To the design office,

We supply public prosthetic clinics and need an everyday foot for leg prostheses, used with a single-axis ankle. It is a passive right foot, size 26 cm, for wearers up to 125 kg. Many of them walk barefoot at home, so it has to look like a foot, with toes, in a light skin tone. We expect to take 5,000 a year.

The clinics already stock the ankle adapter, and the foot must accept it as it is. A barrel 26 mm in diameter and 55 mm long lies across the foot. From its middle a 16 mm stem reaches 9 mm further down, tapped M10 for an ISO 4762 bolt with an ISO 7089 washer, tightened from below to 30 N m. A nose with a face of 8 by 25 mm bears 35 mm ahead of the barrel's axis and 3 mm below it. A rubber bumper needs a round pocket, 30 mm across, 34 mm behind the bolt, with its floor 17 mm below the axis. The ankle moves 15 degrees toes down and 5 degrees up.

The foot must be 260 mm long, no wider than 105 mm, and suit shoes with a 10 mm heel. Please keep the bare foot under 500 g and the ankle axis no more than 65 mm above the ground, since some wearers have a long stump. The toes should bend up 25 degrees at push-off and come back by themselves. Rain and washing must do no harm. The prosthetist must be able to reach the bolt again at every follow-up, with hand tools. ISO 10328 applies for 125 kg.

We can pay about 55 euros a foot. The maker is a prosthetics workshop used to small series. It can put 40,000 euros into tooling for this size and give each foot half an hour of bench work.

Regards,
Purchasing, clinic supply

The designer's answer:

**What a step does to the ankle**

I take a step's peak as 1.25 times body weight: 125 × 9.81 × 1.25 = 1,533 N. The hard case is push-off. The ball of the foot lies 115 mm ahead of the bolt, so the moment at the ankle is 1,533 × 0.115 = 176 N m. No motor or spring holds that; the adapter's nose does, 35 mm ahead of its axis. It presses on the foot with 1,533 × 115 / 35 = 5.0 kN, and the bolt has to pull the difference, 3.5 kN. At heel strike the same 1,533 N arrives under the heel, and the adapter's bumper lets the foot drop flat.

So the foot needs a stiff keel from heel to ball, something soft under each end, and toes that bend ahead of it.

**A keel for 55 euros**

A carbon spring would be lighter, but its lay-up labour doesn't fit the price or the half hour. A moulded nylon keel is the closer rival. The bending moment is greatest under the nose, 1,533 × 80 = 123 N m. At a working stress of 30 MPa and 49 mm of width, nylon would need to be 22 mm deep. That is too thick to mould solid, and a ribbed one takes a costly mould out of the 40,000 euros. Beech needs no mould. Routed from a planed block with the grain along the foot, it is about 49 mm wide and 28 mm deep under the nose, which gives 123,000 / 6,300 mm³ = 19 to 20 MPa, against roughly 100 MPa at break.

The keel is 182 mm long, 44 mm wide in the forefoot and 61 mm at the ankle, so the 55 mm barrel rests on wood on both sides of the stem, out to its ends. A half-round seat of 13 mm radius takes the barrel. Behind it a deck falls 6 degrees toward the heel, to leave the adapter room to tip back, and holds the bumper's pocket. The pocket has a small pip in a sunk ring at its centre.

Wood is weak across the grain: beech dents at 7 to 10 MPa. The nose alone would put 5,037 / 200 mm² = 25 MPa on it. I therefore lay a 4 mm aluminium stop plate on the keel under the nose. Its area is about 1,930 mm², which brings the mean down to 2.6 MPa. It is stamped, and powder coated in the skin's colour because it stays visible.

**Keeping the bolt's head off the ground**

At 30 N m an M10 bolt pulls about 30 / (0.2 × 0.010) = 15 kN. Its washer on bare wood, round an 11 mm hole, would bear on 220 mm²: 68 MPa. A plate has to spread that.

A flat 3 mm plate under the keel doesn't work. With the axis 55 mm up, the keel's belly is at 22 mm, and plate, washer and head would reach down to 7 mm, while the tread under the bolt is at 10 mm. Raising the ankle by 9 mm would cure it, but would spend nearly all the height that the customer allows, and the keel needs that for its own depth. Instead the plate gets a hollow hub, 36 mm across and 10 mm high, which stands in a counterbore in the keel. The washer and most of the head now sit inside the hub, and the head ends at 16 mm. Hub and 48 mm flange together press on about 1,340 mm² of flat wood, or 11 MPa.

That still dents beech a little, and so do the 14 to 15 MPa in the seat. The clamp will settle; I estimate 8 kN, against the 3.5 kN needed. The hub's roof therefore stays 1 mm clear of the stem, so the bolt draws on the wood and can be retightened until that has settled by 1 mm. How far it settles, and how much clamp is left between two follow-ups, must be measured before release. The plate is turned from bar, since a round part needs no tool of its own at 5,000 a year, and it is anodised.

**Letting the toes roll**

The toes can't be wood. Nearly 10 mm of beech bent to a 42 mm radius would stretch 11% at its face. Foam alone would fold at the keel's edge. I use two strips of rubber belting, 2 mm each, glued and screwed under the keel and reaching into the toes. The upper one ends 8 mm short of the lower, so the stiffness drops in steps. Both are die-cut, and the foam locks through two 6 mm holes near their tips.

The keel's underside curves up toward its nose with a radius of 40 mm and follows it past 30 degrees, more than the toes' 25. The strips so bend round a curve and not over an edge. A wedge of closed-cell sponge rubber fills the gap under this curve, keeps the foam out, and gives as the toes rise.

**Soft under heel and ball**

Under the tail goes a wedge of soft natural rubber, 36 by 46 mm and 10.5 to 17 mm thick. It carries 1,533 / 1,430 mm² = 1.1 MPa, and I expect it to squeeze by about a fifth. It is moulded, since its top slopes 10 degrees. The keel's nose stands on a flat 5 mm rubber pad, die-cut from sheet. Foam in either place would flatten.

**Skin, sole and water**

A separate slip-on cosmetic cover would need its own fitting and would trap water. I mould self-skinning polyurethane foam in a light skin tone round the finished core, which gives toes, nails, instep and rim in one shot and seals the keel's flanks. The rim's lip is 3.2 mm thick, because this workshop's foam moulding doesn't fill less than 3. Inside the arch the keel has a rebate for the same reason.

Foam at 0.3 g/cm³ would wear through as a tread, so the bottom is a 2 mm tray of TPU, injection moulded. A 22 mm bore passes bolt and washer. A TPU plug snaps into it flush, and a notch in the sole lets a screwdriver under its flange. A 2 mm hole in the plug drains what runs down past the bolt. The keel is dipped in sealer all over, bores included, then painted outside its bore and its glued faces.

**How it goes together**

The bolt plate is bedded in epoxy, and the stop plate glued and held by two 3 × 20 wood screws. Then come the toe wedge, both strips, and three 3 × 16 screws placed behind the curve. Pad and cushion are cemented on, then the sole. The core goes into the mould, located by pins in bore and pocket, and the foam is shot. The plug is packed loose; the prosthetist fits the adapter, tightens the bolt and presses the plug in. There are no cables or hoses.

**Against the email**

- Length 260 mm and heel height 10 mm: met. Width: met, about 95 mm at the ball against 105.
- Ankle axis: 55 mm as drawn. The deeper keel that the ISO 10328 line calls for may take it to the full 65 mm, so it must be checked again on that keel.
- Mass under 500 g: open. The specification carries 424 g, with foam at 0.3 g/cm³. A keel 10 mm deeper at the ankle adds about 55 cm³ of beech, or 40 g, and some 10 g of foam, which makes 474 g, so the first feet must be weighed.
- Adapter: barrel, stem, nose and pocket fit by their sizes. The seat takes the 26 mm barrel, a 17 mm bore the 16 mm stem, and the ledge for the nose lies 3 mm below the axis. The pocket is 30 mm across, 34 mm behind the bolt, with its floor 17 mm below the axis. The stem may not be longer than the stated 9 mm.
- Ankle travel, 15 down and 5 up: to be tested with the adapter in place.
- Toes up 25 degrees: the curve covers it. Return and life are to be tested; the sponge wedge is squeezed by about half each step.
- Water: to be tested.
- Bolt access: met, with a screwdriver and a hex key.
- ISO 10328 for 125 kg: missed as drawn, and this is the weak spot. Just ahead of the bolt plate the wood sees 1.5 × 3,504 / 1,430 = 3.7 MPa of shear along the grain, and I estimate about 5 MPa beside the hub, rising past 10 under the standard's ultimate load. Beech breaks at about 10 and bears about 4.5 for long, so by these estimates there is no margin at that spot. A keel that splits at push-off throws its wearer, so before release it must become deeper above the hub, and be glued up from crossed beech veneers if depth alone is too little, until the wood beside it shows a margin up to the ultimate load. The ankle may still rise 10 mm for that, which turns about 1,050 mm² of wood into 1,600 and the 5 MPa into 3.3, provided that the hub stays down and the bolt gets 10 mm longer. Still to be worked out are the stress in that section under the ultimate load, the lay-up of the veneers, and an instep and rim that rise with the keel. The model doesn't have this change yet: it still shows the shallower keel of solid beech. The foot isn't sold for 125 kg before it passes the static and cyclic tests.
- 55 euros, 40,000 euros of tooling, half an hour: not costed. The routed keel, turned plate and die-cut strips and pad serve them, but the parts at 5,000 a year and all moulds and dies have still to be quoted, and the bench work timed.

design.py (build123d, millimetres) builds the pieces and their assembly, and ends with product, the parts list, where each made piece names the folder of its shop programs. Its other words: bodies: what moves as one, the first standing still; joins: how the copies of a body hold; joints: a tree, each at 0 in the pose drawn; after: joints that move first; holds_by: the pair that keeps a setting, or hand, or load; lifted: off the floor for this move; order: each copy with the way it comes from, and how far; show: about six seconds of the product at work; beside: lies by the product; hosted: borne by the machine named in part_of; part_of: the larger machine; limbs: a latch, tab or flap that bends as part of its piece; carries: the load of its use; yearly: how many are made in a year; spec: the ratings, loads, sizes and flows of such a product.

FILE: design.py
"""Single-axis prosthetic foot: right side, 26 cm, for wearers to 125 kg, bare as it is sold.

A beech keel carries the wearer. It stands on a rubber heel cushion and ball pad, two strips of belting carry the toes,
and polyurethane foam is moulded round them all, onto a tough sole. Two aluminium plates spread the ankle's forces over the wood.
The ankle's axle, bumper and bolt belong to the adapter, a separate article; the foot gives them
their seat, ledge, pocket and bore. The heel points to +x, the big toe lies at -y, the bolt at x = y = 0.
"""
from bisect import bisect
from functools import cache
from math import atan, cos, degrees, hypot, pi, radians, sin, sqrt, tan, tanh

from build123d import *


# ---- Outer form ----
# The control cage of the skin. Each row pulls one rib, which rises from the sole's seam to the rim:
# seam x, y, z; upright rise; three points x, y, z on the way up; the angle at which it meets the rim.
CAGE = [
    (  75,   0, 24,  7,    75,   0, 44,    74,   0, 57,   70,   0, 68,     0),  # back of the heel
    (  71, -26, 24,  7,    68, -26, 44,    65, -23, 57,   60, -19, 68,   -33),
    (  37, -37, 32,  6,    39, -36, 47,    38, -33, 57,   37, -30, 66,   -60),
    (   5, -35, 39,  5,     6, -35, 50,     6, -35, 58,    6, -36, 64,   -90),  # inner ankle
    ( -32, -35, 31,  6,   -28, -34, 45,   -25, -34, 55,  -24, -33, 62,  -120),  # arch
    ( -65, -34, 18,  8,   -63, -32, 36,   -54, -27, 48,  -45, -23, 59,  -143),
    (-115, -46,  9, 10,  -105, -40, 30,   -85, -25, 41,  -58, -14, 54,  -158),  # inner ball
    (-157, -32,  8, 10,  -142, -35, 26,  -105, -24, 34,  -65, -11, 50,  -166),
    (-178, -30, 10, 10,  -163, -30, 25,  -117, -22, 30,  -68, -11, 48,  -171),
    (-186, -18, 12, 11,  -169, -22, 24,  -121, -20, 29,  -70, -11, 47,  -175),  # big toe
    (-186,  -2, 12, 10,  -168, -11, 23,  -121, -15, 29,  -72,  -6, 47,  -179),  # first groove
    (-185,  15, 12,  8,  -165,   6, 21,  -121,   1, 29,  -72,   1, 48,  -184),
    (-178,  29, 11,  6,  -159,  22, 19,  -118,  20, 29,  -70,  10, 48,  -189),
    (-168,  41, 10,  5,  -149,  35, 19,  -112,  34, 27,  -68,  17, 47,  -195),  # fourth groove
    (-159,  51,  8,  5,  -139,  44, 19,  -106,  41, 24,  -65,  23, 46,  -202),  # little toe
    (-117,  54,  7,  7,  -101,  48, 23,   -84,  35, 31,  -58,  25, 50,  -211),  # outer ball
    ( -68,  45, 10,  8,   -59,  39, 29,   -54,  31, 43,  -45,  27, 58,  -223),
    ( -30,  39, 14,  8,   -25,  37, 34,   -25,  36, 50,  -25,  34, 62,  -243),  # outer flank
    (   5,  39, 19,  8,     6,  37, 40,     6,  36, 55,    6,  35, 64,  -270),  # outer ankle
    (  38,  39, 22,  7,    38,  36, 43,    37,  33, 57,   37,  30, 66,  -300),
    (  71,  26, 24,  7,    68,  26, 44,    65,  23, 57,   60,  19, 68,  -327),
]
RIB_KNOTS = (0, 0, 0, 0, 0.3, 0.6, 1, 1, 1, 1)
RIB_STEPS = 22                                    # points along a rib
RIBS_A_ROW, RIBS_A_TOE = 4, 14                    # ribs from one row to the next
CLOSING_ROW = 18                                  # the loft closes at the outer ankle
CLOSING_RIBS = (0.01, 0.02, 0.05, 0.12)           # keep the skin fair there
LEAN = 0.06                                       # how far the skin leans in on each side of the seam

# Grooves between the toes: row of the cage, notch at the tip, depth, length, inner and outer flank
GROOVES = [(10, 3.5, 4, 59, 13, 8), (11, 4.5, 3.5, 46, 8, 9), (12, 5, 3, 51, 8, 8), (13, 6.5, 2.5, 48, 8, 9)]
GROOVE_ROOT_R, GROOVE_END_R, GROOVE_RISE = 0.7, 3.7, 7
# Nails: x, y, length, width, corner radius, angle
NAILS = [(-175, -17, 15, 16, 4, -12), (-177, 2.5, 11.5, 10.5, 4.5, -18), (-174, 17.5, 11, 9, 4, -18),
         (-166, 30.5, 10, 8, 3.5, -15), (-156.5, 42, 7.5, 6, 2.5, -12)]
NAIL_DEPTH, NAIL_BEVEL, NAIL_REACH = 1, 30, 4.5  # the fold round a nail is bevelled, and follows the toe's crown

# ---- Rim and ankle recess ----
RIM_X, RIM_Z, RIM_SLOPE = 6.5, 70, 5              # the oval's middle, its height over the bolt, its rise to the heel
RIM_L, RIM_W, RIM_EGG = 105, 63.5, 0.14           # on the lip's middle; the oval narrows to the heel
LIP_T, LIP_H = 3.2, 1
WALL_FOOT_Z, WALL_DRAFT, WALL_FLARE = 41, 0.5, 4  # the wall's foot stands in at the front and follows the heel out
LEDGE_Z, DECK_SLOPE = 52, 6                       # front stop; the deck falls toward the heel
ANKLE_Z, SEAT_R = 55, 13                          # half-round seat; a one-bolt adapter with a 26 mm barrel is assumed
STEM_D, STEM_L = 17, 9                            # takes the adapter's 16 mm stem, this long at most
TAKE_UP = 1                                       # under the stem, so that the bolt always draws the barrel into its seat
POCKET_X, POCKET_D, POCKET_Z = 34, 30, 38         # takes the adapter's rear bumper
PIP_D, PIP_H, PIP_RING_D, PIP_RING_DEPTH = 3.5, 1.5, 6.5, 1   # a pip in a sunk ring
EDGE_R, DRAFT = 1, 1
FOAM_G_CM3 = 0.3                                  # as moulded, skin included

# ---- Sole ----
HEEL_HEIGHT = 10
BALL_X, SHANK_X, HEEL_X = -115, -22, 62           # lowest point; start and end of the level heel
TOE_SPRING, TOE_LENGTH = 4, 70
SEAM_STEP = 0.5                                   # the sole's edge stands out from the foam
SOLE_T, FLAT_R = 2, 20                            # its thickness, and the flat round the bolt
SOLE_ROUND, SOLE_TUCK = 5, 0.25                   # its edge turns under, furthest at the arch
ACCESS_D = 22                                     # passes an ISO 4762 M10 bolt and its washer
COLLAR_D, COLLAR_H = 37, 3.5                      # the sole is thicker round the plug, and stays well clear of the keel
PLUG_T, PLUG_GRIP = 1.5, 0.1
FLANGE_D, FLANGE_PLAY = 27, 0.5                   # the plug's flange stops flush in a recess of the sole
BEAD, BEAD_NOSE, LEAD_ANGLE = 0.4, 2, 20          # its bead snaps over the collar
LEAD_IN = 0.8                                     # on the sole's bore
PRY_W, PRY_L, PRY_DEPTH = 7, 4, 2.2               # a notch in the sole lets a screwdriver under the flange
WEEP_D, WEEP_X = 2, 6                             # the plug drains

# ---- Core ----
KEEL_W, ANKLE_W, TAIL_R = 44, 61, 24              # in the forefoot; wall to wall at the ankle; its round tail
KEEL_NOSE_X, KEEL_TAIL_X = -118, 64
FLARE_X, TAIL_TAPER = (-44, -13), 12              # it widens to the ankle, and narrows again
ARCH_Y, ARCH_Z = -28.5, 36                        # a rebate leaves the foam 3 of room inside the sole's arch
KEEL_CORNER_R, NOSE_R, KEEL_BLEND_R = 10, 3, 20
ROCKER_X, ROCKER_R = -96, 40                      # the toe strips roll up onto the nose
WEDGE_ANGLES = (10, 30)                           # the toe wedge's ends on the rocker, which reaches past the toes' range
INSTEP_X, INSTEP_SLOPE = -46, 21                  # the keel's top falls to the nose from the ledge's level here
LAND_Z, LAND_X = 13, -70                          # flat for the toe strips
BELLY_Z, BELLY_X = 22, (-26, 24)                  # flat for the bolt plate
TAIL_SLOPE = 10                                   # its underside rises over the heel cushion
BOLT_HOLE = 11                                    # ISO 273 clearance for M10; the bolt takes 30 N m and threadlocker
PLATE_D, PLATE_T = 48, 3                          # the bolt plate's flange spreads the bolt's pull over the keel's belly
HUB_D, HUB_PLAY, HUB_ROOF = 36, 0.3, 4            # its hub stands in the keel's counterbore, with a glue line
HEAD_ROOM_D = 21                                  # an ISO 4762 M10 head and ISO 7089 washer lie in the hub, 4.5 over the plug's floor
PLATE_CHAMFER, PLATE_ROOT_R = 0.4, 0.8
STOP_X, STOP_T = (-52, -SEAT_R), 4                # the stop plate runs from under the instep's foam to the seat
STOP_R = (6, 2)                                   # its front and rear corners
PLATE_SCREWS = [(-46, y) for y in (-13, 13)]      # they hold the stop plate, under the foam
PLATE_SCREW = (3, 20)                             # diameter and length
STRIP_T, STRIP_R = 2, 6
STRIP_ROOT = [(-73, -20), (-73, 20)]
LONG_STRIP = [*STRIP_ROOT, (-112, 32), (-150, 32), (-172, 4), (-171, -20), (-112, -28)]
SHORT_STRIP = [*STRIP_ROOT, (-112, 28), (-144, 27), (-164, 2), (-163, -17), (-112, -25)]
STRIP_KEYS, STRIP_KEY_D = [(-154, -9), (-151, 6)], 6                                      # the foam locks through both tips
STRIP_SCREWS = [(-90, 0), (-80, -12), (-80, 12)]                                          # behind where the strips bend
STRIP_SCREW = (3, 16)                             # diameter and length
SCREW_PLAY, PILOT, PILOT_SPARE = 0.5, 0.7, 0.5    # clearance; pilot hole over diameter; its depth past the tip
PAD_T = 5
PAD = [(-91, -22), (-91, 23), (-131, 25), (-131, -22)]
PAD_SEAT_Z = 1.8                                  # the pad's seat rises from inside the sole
CUSHION_X, CUSHION_R = 27, 23                     # its front; its back follows the keel's tail

# ---- Use ----
USER_KG, STEP_PEAK = 125, 1.25                    # a step's peak over the wearer's weight
STOP_LEVER = 35                                   # the adapter's nose bears this far ahead of the axle
ANKLE_RANGE, TOE_RANGE = (-15, 5), (0, 25)
TOE_BREAK_X = KEEL_NOSE_X - 3                     # the toes bend just ahead of the keel
TOE_ZONE = [[-200, -60, -5], [TOE_BREAK_X, 60, LEDGE_Z]]

SEAT_X = sqrt(SEAT_R ** 2 - (ANKLE_Z - LEDGE_Z) ** 2)
TAIL_MIDDLE_X = KEEL_TAIL_X - TAIL_R
PLATE_Z = BELLY_Z - PLATE_T
STEM_Z = ANKLE_Z - SEAT_R - STEM_L - TAKE_UP
HEAD_Z = STEM_Z - HUB_ROOF
STOP_Z = LEDGE_Z - STOP_T
STRIP_Z = LAND_Z - 2 * STRIP_T
PAD_Z = STRIP_Z - PAD_T
COLLAR_Z = HEEL_HEIGHT + COLLAR_H
COLLAR_TOP = Plane((0, 0, COLLAR_Z), x_dir=(1, 1, 0), z_dir=(0, 0, 1))
UP = Vector(0, 0, 1)
ON_BASE = (Align.CENTER, Align.CENTER, Align.MIN)


def sole_z(x):
    """Height of the tread: the toes curl up from the ball, and the shank rises to the heel."""
    if x < BALL_X:
        return TOE_SPRING * ((BALL_X - x) / TOE_LENGTH) ** 2
    return HEEL_HEIGHT * (1 - cos(pi * min((x - BALL_X) / (SHANK_X - BALL_X), 1))) / 2


def deck_z(x):
    return LEDGE_Z - (x - SEAT_X) * tan(radians(DECK_SLOPE))


def tail_z(x):
    return BELLY_Z + (x - BELLY_X[1]) * tan(radians(TAIL_SLOPE))


def rocker_point(angle):
    """x and z of the rocker where it has turned up by this angle."""
    return ROCKER_X - ROCKER_R * sin(radians(angle)), LAND_Z + ROCKER_R * (1 - cos(radians(angle)))


def rim_point(angle, out=0.0):
    """A point of the rim's oval, moved outward by out."""
    c, s = cos(radians(angle)), sin(radians(angle))
    x = RIM_X + (RIM_L / 2 + out) * c
    return Vector(x, (RIM_W / 2 + out) * s * (1 - RIM_EGG * c), RIM_Z + x * tan(radians(RIM_SLOPE)))


def wall_foot(angle, out):
    p = rim_point(angle, out + WALL_FLARE * max(cos(radians(angle)), 0) ** 2)
    return Vector(p.X, p.Y, WALL_FOOT_Z)


def pulled(points, knots, t):
    """The point at t on the cubic B-spline of these control points."""
    k = min(bisect(knots, t), len(points))
    near = points[k - 4:k]
    for n in (3, 2, 1):
        shares = [(t - knots[k - n + j]) / (knots[k + j] - knots[k - n + j]) for j in range(n)]
        near = [[a + (b - a) * s for a, b in zip(p, q)] for p, q, s in zip(near, near[1:], shares)]
    return near[0]


def cage_row(u):
    """The cage's row at u; u counts rows round the foot, and may lie between two."""
    rows = [(*CAGE[i % len(CAGE)][:-1], CAGE[i % len(CAGE)][-1] - 360 * (i // len(CAGE))) for i in range(-1, len(CAGE) + 2)]
    return pulled(rows, range(-3, len(CAGE) + 4), u % len(CAGE))


@cache
def plain_rib(u):
    """Points from the seam to the rim, before the toes are parted."""
    row = cage_row(u)
    seam, rise, flank, waist, instep = row[:3], row[3], row[4:7], row[7:10], row[10:13]
    shoulder = [seam[0] + LEAN * (flank[0] - seam[0]), seam[1] + LEAN * (flank[1] - seam[1]), seam[2] + rise]
    cage = [seam, shoulder, flank, waist, instep, tuple(rim_point(row[-1], LIP_T / 2) - UP * LIP_H)]
    return [Vector(*pulled(cage, RIB_KNOTS, (k / RIB_STEPS) ** 1.3)) for k in range(RIB_STEPS + 1)]


@cache
def rib(u):
    """The same with the grooves pressed in: sharp at the notch, soft and fading toward the instep."""
    points = list(plain_rib(u))
    for row, notch, depth, length, inner, outer in GROOVES:
        if abs(u - row) < 1.6:
            line = plain_rib(row)
            for k, (p, on) in enumerate(zip(plain_rib(u), line)):
                back = min(hypot(on.X - line[0].X, on.Y - line[0].Y) / length, 1)
                root = GROOVE_ROOT_R + (GROOVE_END_R - GROOVE_ROOT_R) * back
                aside = (hypot(p.Y - on.Y, root) - root) / (hypot(inner if p.Y < on.Y else outer, root) - root)
                down = depth * (1 - back ** 3) ** 2 * tanh((on.Z - line[0].Z) / GROOVE_RISE)
                points[k] += Vector(notch * (1 - back) ** 4, 0, -down) * max(1 - aside, 0) ** 2.5
    return points


def outward(u):
    along = Vector(*cage_row(u + 0.05)[:2]) - Vector(*cage_row(u - 0.05)[:2])
    return UP.cross(along).normalized()


def upper_section(u):
    """From the seam over the instep and the lip, and down the recess's wall."""
    angle, points = cage_row(u)[-1], rib(u)
    inside = rim_point(angle, -LIP_T / 2) - UP * LIP_H
    return [Edge.make_spline(points, parameters=list(range(len(points)))),
            Edge.make_bezier(points[-1], rim_point(angle, LIP_T / 3) + UP * LIP_H / 3, rim_point(angle, -LIP_T / 2) + UP * LIP_H / 3, inside),
            Edge.make_line(inside, wall_foot(angle, -LIP_T / 2 - WALL_DRAFT))]


def sole_section(u, depth=0.0):
    """From the flat round the bolt across the tread and up to the seam, at this depth inside the sole."""
    seam, out = rib(u)[0], outward(u)
    height = seam.Z - SEAM_STEP - sole_z(seam.X)
    top = seam + out * (SEAM_STEP - depth) - UP * SEAM_STEP * (1 - depth / SOLE_T)
    corner = top - out * LEAN * height
    edge = seam + out * (SEAM_STEP - SOLE_ROUND - SOLE_TUCK * height - depth / 3)
    middle = (Vector(*cage_row(u)[:2]) - out * SOLE_ROUND).normalized() * FLAT_R
    *tread, corner = [Vector(p.X, p.Y, sole_z(p.X) + depth) for p in (*(middle + (edge - middle) * k / 8 for k in range(9)), corner)]
    return [Edge.make_spline(tread, parameters=list(range(9))), Edge.make_bezier(tread[-1], corner, top)]


def joined(first, second, *over):
    """Two runs of edges, and straight ones from the first to the second."""
    points = [first[-1] @ 1, *over, second[0] @ 0]
    return [*first, *(Edge.make_line(a, b) for a, b in zip(points, points[1:])), *second]


def round_loft(section):
    """A solid lofted once round the foot through section(u), with both ends capped."""
    counts = [RIBS_A_TOE if GROOVES[0][0] - 1 <= i <= GROOVES[-1][0] else RIBS_A_ROW for i in range(len(CAGE))]
    places = [*(CLOSING_ROW + u for u in CLOSING_RIBS), *(i + k / n for i, n in enumerate(counts) for k in range(n))]
    ribs = [Wire(section(u)) for u in sorted(places, key=lambda u: (u - CLOSING_ROW) % len(CAGE))]
    shell = Shell.make_loft([*ribs, ribs[0]])
    ends = [e for e in shell.edges() if e.is_closed and min(e.vertex().distance_to(ribs[0] @ t) for t in (0, 1)) < 1e-3]
    return Solid(Shell([*shell.faces(), *(Face(Wire([e])) for e in ends)])).fix()


def sculpted(section):
    """The foot lofted through these sections, with its nails. Its ankle recess ends inside the keel."""
    skin = round_loft(section)
    with BuildPart() as nails:
        for x, y, length, width, radius, angle in NAILS:
            point, normal = skin.find_intersection_points(Axis((x, y, RIM_Z), -UP))[0]
            across = normal.cross(Vector(cos(radians(angle)), sin(radians(angle))))
            for rise in (-NAIL_REACH, NAIL_DEPTH / 2):
                grow = (rise + NAIL_DEPTH) * tan(radians(NAIL_BEVEL))
                with BuildSketch(Plane(point + normal * rise, x_dir=across.cross(normal), z_dir=normal)):
                    RectangleRounded(length + 2 * grow, width + 2 * grow, radius + grow)
            loft()
        add(skin.moved(Location(-UP * NAIL_DEPTH)), mode=Mode.SUBTRACT)
    with BuildPart() as form:
        add(skin)
        add(nails.part, mode=Mode.SUBTRACT)
    return form.part


@cache
def keel_side():
    """The keel's outline from the side: rocker, underside, tail, deck, seat, the stop plate's bed, instep and nose."""
    chin = (KEEL_NOSE_X, LAND_Z + ROCKER_R - sqrt(ROCKER_R ** 2 - (ROCKER_X - KEEL_NOSE_X) ** 2))
    brow = (KEEL_NOSE_X, LEDGE_Z - (INSTEP_X - KEEL_NOSE_X) * tan(radians(INSTEP_SLOPE)))
    crest = (INSTEP_X - STOP_T / tan(radians(INSTEP_SLOPE)), STOP_Z)
    brink = (-sqrt(SEAT_R ** 2 - (ANKLE_Z - STOP_Z) ** 2), STOP_Z)
    with BuildSketch(Plane.XZ) as side:
        with BuildLine():
            RadiusArc(chin, (ROCKER_X, LAND_Z), -ROCKER_R)
            Polyline((ROCKER_X, LAND_Z), (LAND_X, LAND_Z), (BELLY_X[0], BELLY_Z), (BELLY_X[1], BELLY_Z),
                     (KEEL_TAIL_X, tail_z(KEEL_TAIL_X)), (KEEL_TAIL_X, deck_z(KEEL_TAIL_X)), (SEAT_X, LEDGE_Z))
            ThreePointArc((SEAT_X, LEDGE_Z), (0, ANKLE_Z - SEAT_R), brink)
            Polyline(brink, crest, brow, chin)
        make_face()
        for places, radius in (((KEEL_NOSE_X, crest[0]), NOSE_R), ((BELLY_X[0],), KEEL_BLEND_R), ((brink[0], SEAT_X), EDGE_R)):
            fillet([v for v in side.vertices() if any(abs(v.X - x) < 1e-3 for x in places)], radius)
    return side.sketch


@cache
def keel_plan():
    """The keel's outline from above."""
    taper = radians(TAIL_TAPER)
    x, y = TAIL_MIDDLE_X + TAIL_R * sin(taper), TAIL_R * cos(taper)
    flank = [(KEEL_NOSE_X, KEEL_W / 2), (FLARE_X[0], KEEL_W / 2), (FLARE_X[1], ANKLE_W / 2), (x - (ANKLE_W / 2 - y) / tan(taper), ANKLE_W / 2), (x, y)]
    with BuildSketch() as plan:
        with BuildLine():
            Polyline(*reversed(flank), *((a, -b) for a, b in flank))
            ThreePointArc((x, -y), (KEEL_TAIL_X, 0), (x, y))
        make_face()
        fillet([v for v in plan.vertices() if KEEL_NOSE_X < round(v.X) < TAIL_MIDDLE_X], KEEL_BLEND_R)
        fillet(plan.vertices().group_by(Axis.X)[0], KEEL_CORNER_R)
    return plan.sketch


@cache
def keel_form():
    """The keel as the foam meets it."""
    with BuildPart() as keel:
        extrude(keel_side(), amount=ANKLE_W, both=True)
        extrude(keel_plan(), amount=RIM_Z, dir=UP, mode=Mode.INTERSECT)
        with Locations((0, ARCH_Y, ARCH_Z)):
            Box(RIM_L, ANKLE_W, ARCH_Z, align=(Align.CENTER, Align.MAX, Align.MAX), mode=Mode.SUBTRACT)
    return keel.part


# Pilot holes: places, the face that they start from, diameter, depth
STRIP_PILOTS, PLATE_PILOTS = [(places, face_z, PILOT * diameter, length - grip + PILOT_SPARE) for places, face_z, grip, (diameter, length)
                              in ((STRIP_SCREWS, LAND_Z, 2 * STRIP_T, STRIP_SCREW), (PLATE_SCREWS, STOP_Z, STOP_T, PLATE_SCREW))]


@cache
def make_keel():
    # Beech, the grain along the foot
    # Its top is the seat and deck of the ankle recess, so barrel and bumper bear on wood
    with BuildPart() as keel:
        add(keel_form())
        with Locations((POCKET_X, 0, POCKET_Z)):
            Cylinder(POCKET_D / 2, LEDGE_Z, align=ON_BASE, mode=Mode.SUBTRACT)
        fillet(keel.edges(Select.LAST).filter_by(GeomType.ELLIPSE), EDGE_R)
        with Locations((POCKET_X, 0, POCKET_Z - PIP_RING_DEPTH)):
            Cylinder(PIP_RING_D / 2, PIP_RING_DEPTH, align=ON_BASE, mode=Mode.SUBTRACT)
            Cylinder(PIP_D / 2, PIP_H, align=ON_BASE)
        fillet(keel.edges(Select.LAST).sort_by(Axis.Z)[-1], PIP_H / 3)
        with Locations(Location((0, 0, BELLY_Z), (180, 0, 0))):
            CounterBoreHole(STEM_D / 2, (HUB_D + HUB_PLAY) / 2, STEM_Z - BELLY_Z)
        fillet(keel.edges(Select.LAST).sort_by(Axis.Z)[0], EDGE_R)
        for (places, z, diameter, depth), turn in ((STRIP_PILOTS, 0), (PLATE_PILOTS, 180)):
            with Locations([Location((x, y, z), (turn, 0, 0)) for x, y in places]):
                Cylinder(diameter / 2, depth, align=ON_BASE, mode=Mode.SUBTRACT)
    return keel.part


def rounded_outline(corners):
    with BuildSketch() as outline:
        Polygon(*corners, align=None)
        fillet(outline.vertices(), STRIP_R)
    return outline.sketch


def make_bolt_plate():
    # A flange with a hollow hub, which takes the bolt's head up into the keel, out of the heel's travel
    # Roof and flange clamp the keel against the barrel. The adapter's stem stays clear, so the bolt can be retightened
    hole, room, hub, rim = BOLT_HOLE / 2, HEAD_ROOM_D / 2, HUB_D / 2, PLATE_D / 2
    ceiling, top = HEAD_Z - PLATE_Z, STEM_Z - PLATE_Z
    with BuildPart() as plate:
        with BuildSketch(Plane.XZ) as section:
            Polygon((room, 0), (rim, 0), (rim, PLATE_T), (hub, PLATE_T), (hub, top), (hole, top), (hole, ceiling), (room, ceiling), align=None)
            chamfer([section.vertices().sort_by_distance(at)[0] for at in ((room, 0), (rim, 0), (rim, PLATE_T), (hub, top))], PLATE_CHAMFER)
            fillet(section.vertices().sort_by_distance((hub, PLATE_T))[0], PLATE_ROOT_R)
        revolve(axis=Axis.Z)
    return plate.part


def stop_corners():
    """x, y and radius of the stop plate's corners; its flanks follow the keel's."""
    flare = (ANKLE_W - KEEL_W) / 2 / (FLARE_X[1] - FLARE_X[0])
    half = [(x, KEEL_W / 2 + (x - FLARE_X[0]) * flare, radius) for x, radius in zip(STOP_X, STOP_R)]
    return [*((x, -y, radius) for x, y, radius in half), *reversed(half)]


def stop_outline():
    with BuildSketch() as outline:
        Polygon(*(corner[:2] for corner in stop_corners()), align=None)
        for side, radius in zip((0, -1), STOP_R):
            fillet(outline.vertices().group_by(Axis.X)[side], radius)
    return outline.sketch


def make_stop_plate():
    # The ledge is the top of this plate, which spreads the push of the adapter's nose over the wood
    # It has the skin's colour, and its rim and screws lie under the foam, so the ledge is one plain face
    # Its rear edge stands clear of the adapter's barrel
    with BuildPart() as plate:
        extrude(stop_outline(), amount=STOP_T, dir=UP)
        with Locations([(x, y, STOP_T) for x, y in PLATE_SCREWS]):
            CounterSinkHole((PLATE_SCREW[0] + SCREW_PLAY) / 2, PLATE_SCREW[0], counter_sink_angle=90)
    return plate.part


def make_toe_wedge():
    # Closed-cell sponge rubber between rocker and toe strips. It keeps the pour out, and gives as the toes roll up
    thin, thick = (rocker_point(angle) for angle in WEDGE_ANGLES)
    with BuildPart() as wedge:
        with BuildSketch(Plane.XZ):
            with BuildLine():
                RadiusArc(thick, thin, -ROCKER_R)
                Polyline(thin, (thin[0], LAND_Z), (thick[0], LAND_Z), thick)
            make_face()
        extrude(amount=KEEL_W / 2, both=True)
    return wedge.part


def wedge_seam():
    # Behind the wedge's blunt edge the strips' cement runs out in a line of 0.6 at most
    edge_x, edge_z = rocker_point(WEDGE_ANGLES[0])
    with BuildPart() as seam:
        with Locations((edge_x, 0, LAND_Z)):
            Box(ROCKER_X - edge_x, KEEL_W, 2 * (edge_z - LAND_Z), align=(Align.MIN, Align.CENTER, Align.MIN))
    return seam.part


def toe_strip(corners):
    with BuildPart() as strip:
        extrude(rounded_outline(corners), amount=STRIP_T, dir=UP)
        with Locations(STRIP_SCREWS):
            Hole((STRIP_SCREW[0] + SCREW_PLAY) / 2)
        with Locations(STRIP_KEYS):
            Hole(STRIP_KEY_D / 2)
    return strip.part


def make_long_toe_strip():
    # The lower strip; the screws draw their heads flush into it
    return toe_strip(LONG_STRIP)


def make_short_toe_strip():
    # The upper strip
    return toe_strip(SHORT_STRIP)


def make_ball_pad():
    # Rubber of 50 Shore A, which carries the keel's nose on the sole
    with BuildPart() as pad:
        extrude(rounded_outline(PAD), amount=PAD_T, dir=UP)
    return pad.part


def make_heel_cushion(base=HEEL_HEIGHT + SOLE_T):
    # A wedge of rubber, 40 Shore A, which fills the heel under the keel's tail and takes the heel strike
    with BuildPart() as cushion:
        with BuildSketch(Plane.XY.offset(base)):
            with Locations((TAIL_MIDDLE_X, 0)):
                Rectangle(TAIL_MIDDLE_X - CUSHION_X, 2 * CUSHION_R, align=(Align.MAX, Align.CENTER))
                with Locations(Rotation(0, 0, -90)):
                    Circle(CUSHION_R, arc_size=180, align=None)
        extrude(amount=LEDGE_Z)
        split(bisect_by=Plane((CUSHION_X, 0, tail_z(CUSHION_X)), z_dir=(-sin(radians(TAIL_SLOPE)), 0, cos(radians(TAIL_SLOPE)))), keep=Keep.BOTTOM)
    return cushion.part


def access_bore():
    """The way from the tread to the bolt plate, with the plug's recess, its lead-in and the pry notch."""
    r, recess, shelf = ACCESS_D / 2, (FLANGE_D + FLANGE_PLAY) / 2, HEEL_HEIGHT + PLUG_T
    with BuildPart() as bore:
        with BuildSketch(Plane((0, 0, 0), x_dir=COLLAR_TOP.x_dir, z_dir=-COLLAR_TOP.y_dir)):
            Polygon((0, HEEL_HEIGHT - PLUG_T), (recess, HEEL_HEIGHT - PLUG_T), (recess, shelf), (r + LEAD_IN * tan(radians(LEAD_ANGLE)), shelf),
                    (r, shelf + LEAD_IN), (r, PLATE_Z), (0, PLATE_Z), align=None)
        revolve(axis=Axis.Z)
        with Locations((0, recess, HEEL_HEIGHT)):
            Box(PRY_W, PRY_L, 2 * PRY_DEPTH)
    return bore.part


@cache
def make_sole():
    # A thin tray of wear-resistant polyurethane, with a level seat for the ball pad and a low collar for the plug
    def section(u):
        return joined(sole_section(u), [e.reversed() for e in reversed(sole_section(u, SOLE_T))], rib(u)[0])

    tray, bore, seat = round_loft(section), access_bore(), rounded_outline(PAD).moved(Location((0, 0, PAD_Z)))
    with BuildPart() as sole:
        add(tray)
        extrude(seat, amount=PAD_Z - PAD_SEAT_Z, dir=-UP)
        with BuildSketch(COLLAR_TOP):
            Circle(COLLAR_D / 2)
        extrude(amount=SOLE_T / 2 - COLLAR_H)
        add(bore, mode=Mode.SUBTRACT)
    return sole.part


@cache
def make_foot_body():
    # Self-skinning polyurethane foam. It gives the foot its form, and with strips and sole springs the toes back
    form = sculpted(lambda u: joined(sole_section(u, SOLE_T), upper_section(u)))
    inserts = [keel_form(), make_toe_wedge(), wedge_seam(), make_heel_cushion(base=0), make_bolt_plate().moved(Location((0, 0, PLATE_Z)))]
    layers = [(outline.moved(Location((0, 0, top))), depth) for outline, top, depth in (
        (stop_outline(), LEDGE_Z, STOP_T), (rounded_outline(SHORT_STRIP), LAND_Z, STRIP_T),
        (rounded_outline(LONG_STRIP), LAND_Z - STRIP_T, STRIP_T), (rounded_outline(PAD), STRIP_Z, STRIP_Z))]
    with BuildPart() as core:
        add(inserts)
        for outline, depth in layers:
            extrude(outline, amount=depth, dir=-UP)
        with Locations([(x, y, STRIP_Z) for x, y in STRIP_KEYS]):
            Cylinder(STRIP_KEY_D / 2, 2 * STRIP_T, align=ON_BASE, mode=Mode.SUBTRACT)
        for diameter, amount in ((COLLAR_D, -COLLAR_Z), (ACCESS_D, BELLY_Z - COLLAR_Z)):
            with BuildSketch(COLLAR_TOP):
                Circle(diameter / 2)
            extrude(amount=amount)
    with BuildPart() as body:
        add(form)
        add(core.part, mode=Mode.SUBTRACT)
    return body.part


def make_sole_plug():
    # A flanged cup that clears the bolt's head and snaps over the sole's collar
    r, peak = (ACCESS_D + PLUG_GRIP) / 2, ACCESS_D / 2 + BEAD
    top = COLLAR_H + BEAD + BEAD_NOSE
    with BuildPart() as plug:
        with BuildSketch(Plane.XZ):
            Polygon((0, 0), (FLANGE_D / 2, 0), (FLANGE_D / 2, PLUG_T), (r, PLUG_T), (r, COLLAR_H), (peak, COLLAR_H + BEAD),
                    (peak - BEAD_NOSE * tan(radians(LEAD_ANGLE)), top), (0, top), align=None)
        revolve(axis=Axis.Z)
        with BuildSketch(Plane.XY.offset(top)):
            Circle(r - PLUG_T)
        extrude(amount=PLUG_T - top, taper=DRAFT, mode=Mode.SUBTRACT)
        with Locations((WEEP_X, 0)):
            Hole(WEEP_D / 2)
    return plug.part


def wood_screw(diameter, length):
    with BuildPart() as screw:
        with BuildSketch(Plane.XZ):
            Polygon((0, 0), (0, -length), (diameter / 25, -length), (diameter / 2, 1.2 * diameter - length),
                    (diameter / 2, -diameter / 2), (diameter, 0), align=None)
        revolve(axis=Axis.Z)
    return screw.part


def make_strip_screw():
    return wood_screw(*STRIP_SCREW)


def make_plate_screw():
    return wood_screw(*PLATE_SCREW)


PITCH = atan(HEEL_HEIGHT / (HEEL_X - BALL_X))
LYING = Location((0, 0, -min(sole_z(x) * cos(PITCH) - x * sin(PITCH) for x in range(BALL_X, HEEL_X))), (0, degrees(PITCH), 0))
PLUG_AT = (25, 63, 0)  # it goes in last, once the adapter is bolted on

if __name__ == "__main__":
    strip_screw, plate_screw = make_strip_screw(), make_plate_screw()
    assembly = Compound(children=[
        LYING * make_foot_body(),  # Foot body-1
        LYING * make_sole(),  # Sole-1
        LYING * make_keel(),  # Keel-1
        LYING * Location((0, 0, STRIP_Z)) * make_long_toe_strip(),  # Long toe strip-1
        LYING * Location((0, 0, STRIP_Z + STRIP_T)) * make_short_toe_strip(),  # Short toe strip-1
        *[LYING * Location((x, y, STRIP_Z), (180, 0, 0)) * strip_screw for x, y in STRIP_SCREWS],  # Strip screw
        LYING * Location((0, 0, PLATE_Z)) * make_bolt_plate(),  # Bolt plate-1
        LYING * Location((0, 0, STOP_Z)) * make_stop_plate(),  # Stop plate-1
        *[LYING * Location((x, y, LEDGE_Z)) * plate_screw for x, y in PLATE_SCREWS],  # Plate screw
        LYING * make_toe_wedge(),  # Toe wedge-1
        LYING * Location((0, 0, PAD_Z)) * make_ball_pad(),  # Ball pad-1
        LYING * make_heel_cushion(),  # Heel cushion-1
        Location(PLUG_AT) * make_sole_plug(),  # Sole plug-1
    ])

SKIN_TONE = "#d7a873"
STRIP_FIXING = [f"Strip screw-{k + 1}" for k in range(len(STRIP_SCREWS))]
PLATE_FIXING = [f"Plate screw-{k + 1}" for k in range(len(PLATE_SCREWS))]
INSERTS = ["Keel-1", "Bolt plate-1", "Stop plate-1", "Toe wedge-1", "Short toe strip-1", "Long toe strip-1", "Ball pad-1", "Heel cushion-1", "Sole-1"]
# Epoxy beds the bolt plate, and an elastic glue the stop plate
# Rubbers and sole are buffed, primed and cemented face to face before the pour, as in a shoe
GLUED = [("Bolt plate-1", "Keel-1"), ("Stop plate-1", "Keel-1"), ("Toe wedge-1", "Keel-1"), ("Short toe strip-1", "Keel-1"),
         ("Short toe strip-1", "Toe wedge-1"), ("Long toe strip-1", "Short toe strip-1"), ("Ball pad-1", "Long toe strip-1"),
         ("Heel cushion-1", "Keel-1"), ("Sole-1", "Ball pad-1"), ("Sole-1", "Heel cushion-1")]
DOWN, ABOVE = (-sin(PITCH), 0, -cos(PITCH)), (sin(PITCH), 0, cos(PITCH))
# A step's peak on the ball; the adapter's nose then presses on the stop plate, and the bolt pulls on the bolt plate
STEP_N = round(USER_KG * 9.81 * STEP_PEAK)
STOP_N = round(STEP_N * -BALL_X / STOP_LEVER)
TOE_LAYERS = {"toes": "Foot body-1", "short strip toe": "Short toe strip-1", "long strip toe": "Long toe strip-1",
              "pad toe": "Ball pad-1", "sole toe": "Sole-1"}


def lying(x, z):
    return tuple((LYING * Location((x, 0, z))).position)


def gait(ankle, toes, seconds):
    return {"move": {"ankle": ankle, **dict.fromkeys(TOE_LAYERS, toes)}, "seconds": seconds}


product = {
    "name": "Single-axis prosthetic foot, right, 26 cm",
    "yearly": 5000,
    "part_of": "leg prosthesis with a one-bolt single-axis ankle adapter",
    "pieces": {
        "Foot body": {"folder": "foot_body", "material": "foam", "finish": f"{SKIN_TONE} plastic"},
        "Sole": {"folder": "sole", "material": "TPU", "finish": f"{SKIN_TONE} plastic"},
        "Keel": {"folder": "keel", "material": "beech", "finish": f"{SKIN_TONE} paint", "inside": "beech"},
        "Bolt plate": {"folder": "bolt_plate", "material": "aluminium 6061-T6", "finish": "#3b2616 anodised"},
        "Stop plate": {"folder": "stop_plate", "material": "aluminium 6061-T6", "finish": f"{SKIN_TONE} paint"},
        "Plate screw": {"bought": "WOOD {}x{}".format(*PLATE_SCREW)},
        "Toe wedge": {"folder": "toe_wedge", "material": "foam", "finish": "black rubber"},
        "Long toe strip": {"folder": "long_toe_strip", "material": "rubber NR", "finish": "black rubber"},
        "Short toe strip": {"folder": "short_toe_strip", "material": "rubber NR", "finish": "black rubber"},
        "Strip screw": {"bought": "WOOD {}x{}".format(*STRIP_SCREW)},
        "Ball pad": {"folder": "ball_pad", "material": "rubber NR", "finish": "black rubber"},
        "Heel cushion": {"folder": "heel_cushion", "material": "rubber NR", "finish": "black rubber"},
        "Sole plug": {"folder": "sole_plug", "material": "TPU", "finish": f"{SKIN_TONE} plastic"},
    },
    "bodies": {"bench": ["Sole plug-1"], "foot": ["Foot body-1", *INSERTS, *STRIP_FIXING, *PLATE_FIXING]},
    "beside": ["Sole plug-1"],
    "joins": [*[[*pair, "glue"] for pair in GLUED], *[["Foot body-1", copy, "overmould"] for copy in INSERTS]],
    # The wearer's load turns it. Its axle, return and stops are the adapter's, which bear on pocket and ledge
    "joints": [{"name": "ankle", "type": "hinge", "on": "bench", "moves": "foot", "at": lying(0, ANKLE_Z),
                "axis": [0, 1, 0], "range": ANKLE_RANGE, "hosted": True, "lifted": True, "holds_by": "load"}],
    "limbs": [{"name": name, "of": copy, "box": TOE_ZONE, "at": lying(TOE_BREAK_X, LAND_Z),
               "axis": [0, 1, 0], "range": TOE_RANGE, "after": {above: TOE_RANGE[1] for above in list(TOE_LAYERS)[:k]}}
              for k, (name, copy) in enumerate(TOE_LAYERS.items())],
    "order": [
        {"put": ["Keel-1"]},
        {"put": ["Bolt plate-1"], "from": DOWN, "travel": 20},
        {"put": ["Stop plate-1"], "from": ABOVE, "travel": 20},
        {"put": PLATE_FIXING, "from": ABOVE, "travel": 30},
        {"put": ["Toe wedge-1"], "from": DOWN, "travel": 20},
        {"put": ["Short toe strip-1"], "from": DOWN, "travel": 20},
        {"put": ["Long toe strip-1"], "from": DOWN, "travel": 20},
        {"put": STRIP_FIXING, "from": DOWN, "travel": 25},
        {"put": ["Ball pad-1"], "from": DOWN, "travel": 20},
        {"put": ["Heel cushion-1"], "from": DOWN, "travel": 25},
        {"put": ["Sole-1"], "from": DOWN, "travel": 40},
        {"put": ["Foot body-1"], "from": [0, 0, 1], "travel": 80},  # not put on, but poured round all of these in its mould
        {"put": ["Sole plug-1"], "from": [0, 0, 1], "travel": 20},
    ],
    "show": 2 * [gait(ANKLE_RANGE[0], 0, 0.8), gait(ANKLE_RANGE[1], 0, 1), gait(ANKLE_RANGE[1], TOE_RANGE[1], 0.6), gait(0, 0, 0.6)],
    "carries": [{"on": ["Keel-1"], "newtons": STEP_N}],
    "spec": {"grams": 424, "size": [260, None, None],
             "loads": [{"on": "Stop plate-1", "newtons": STOP_N, "way": DOWN, "at": lying(-STOP_LEVER, LEDGE_Z)},
                       {"on": "Bolt plate-1", "newtons": STOP_N - STEP_N, "way": ABOVE, "at": lying(0, HEAD_Z)}]},
}
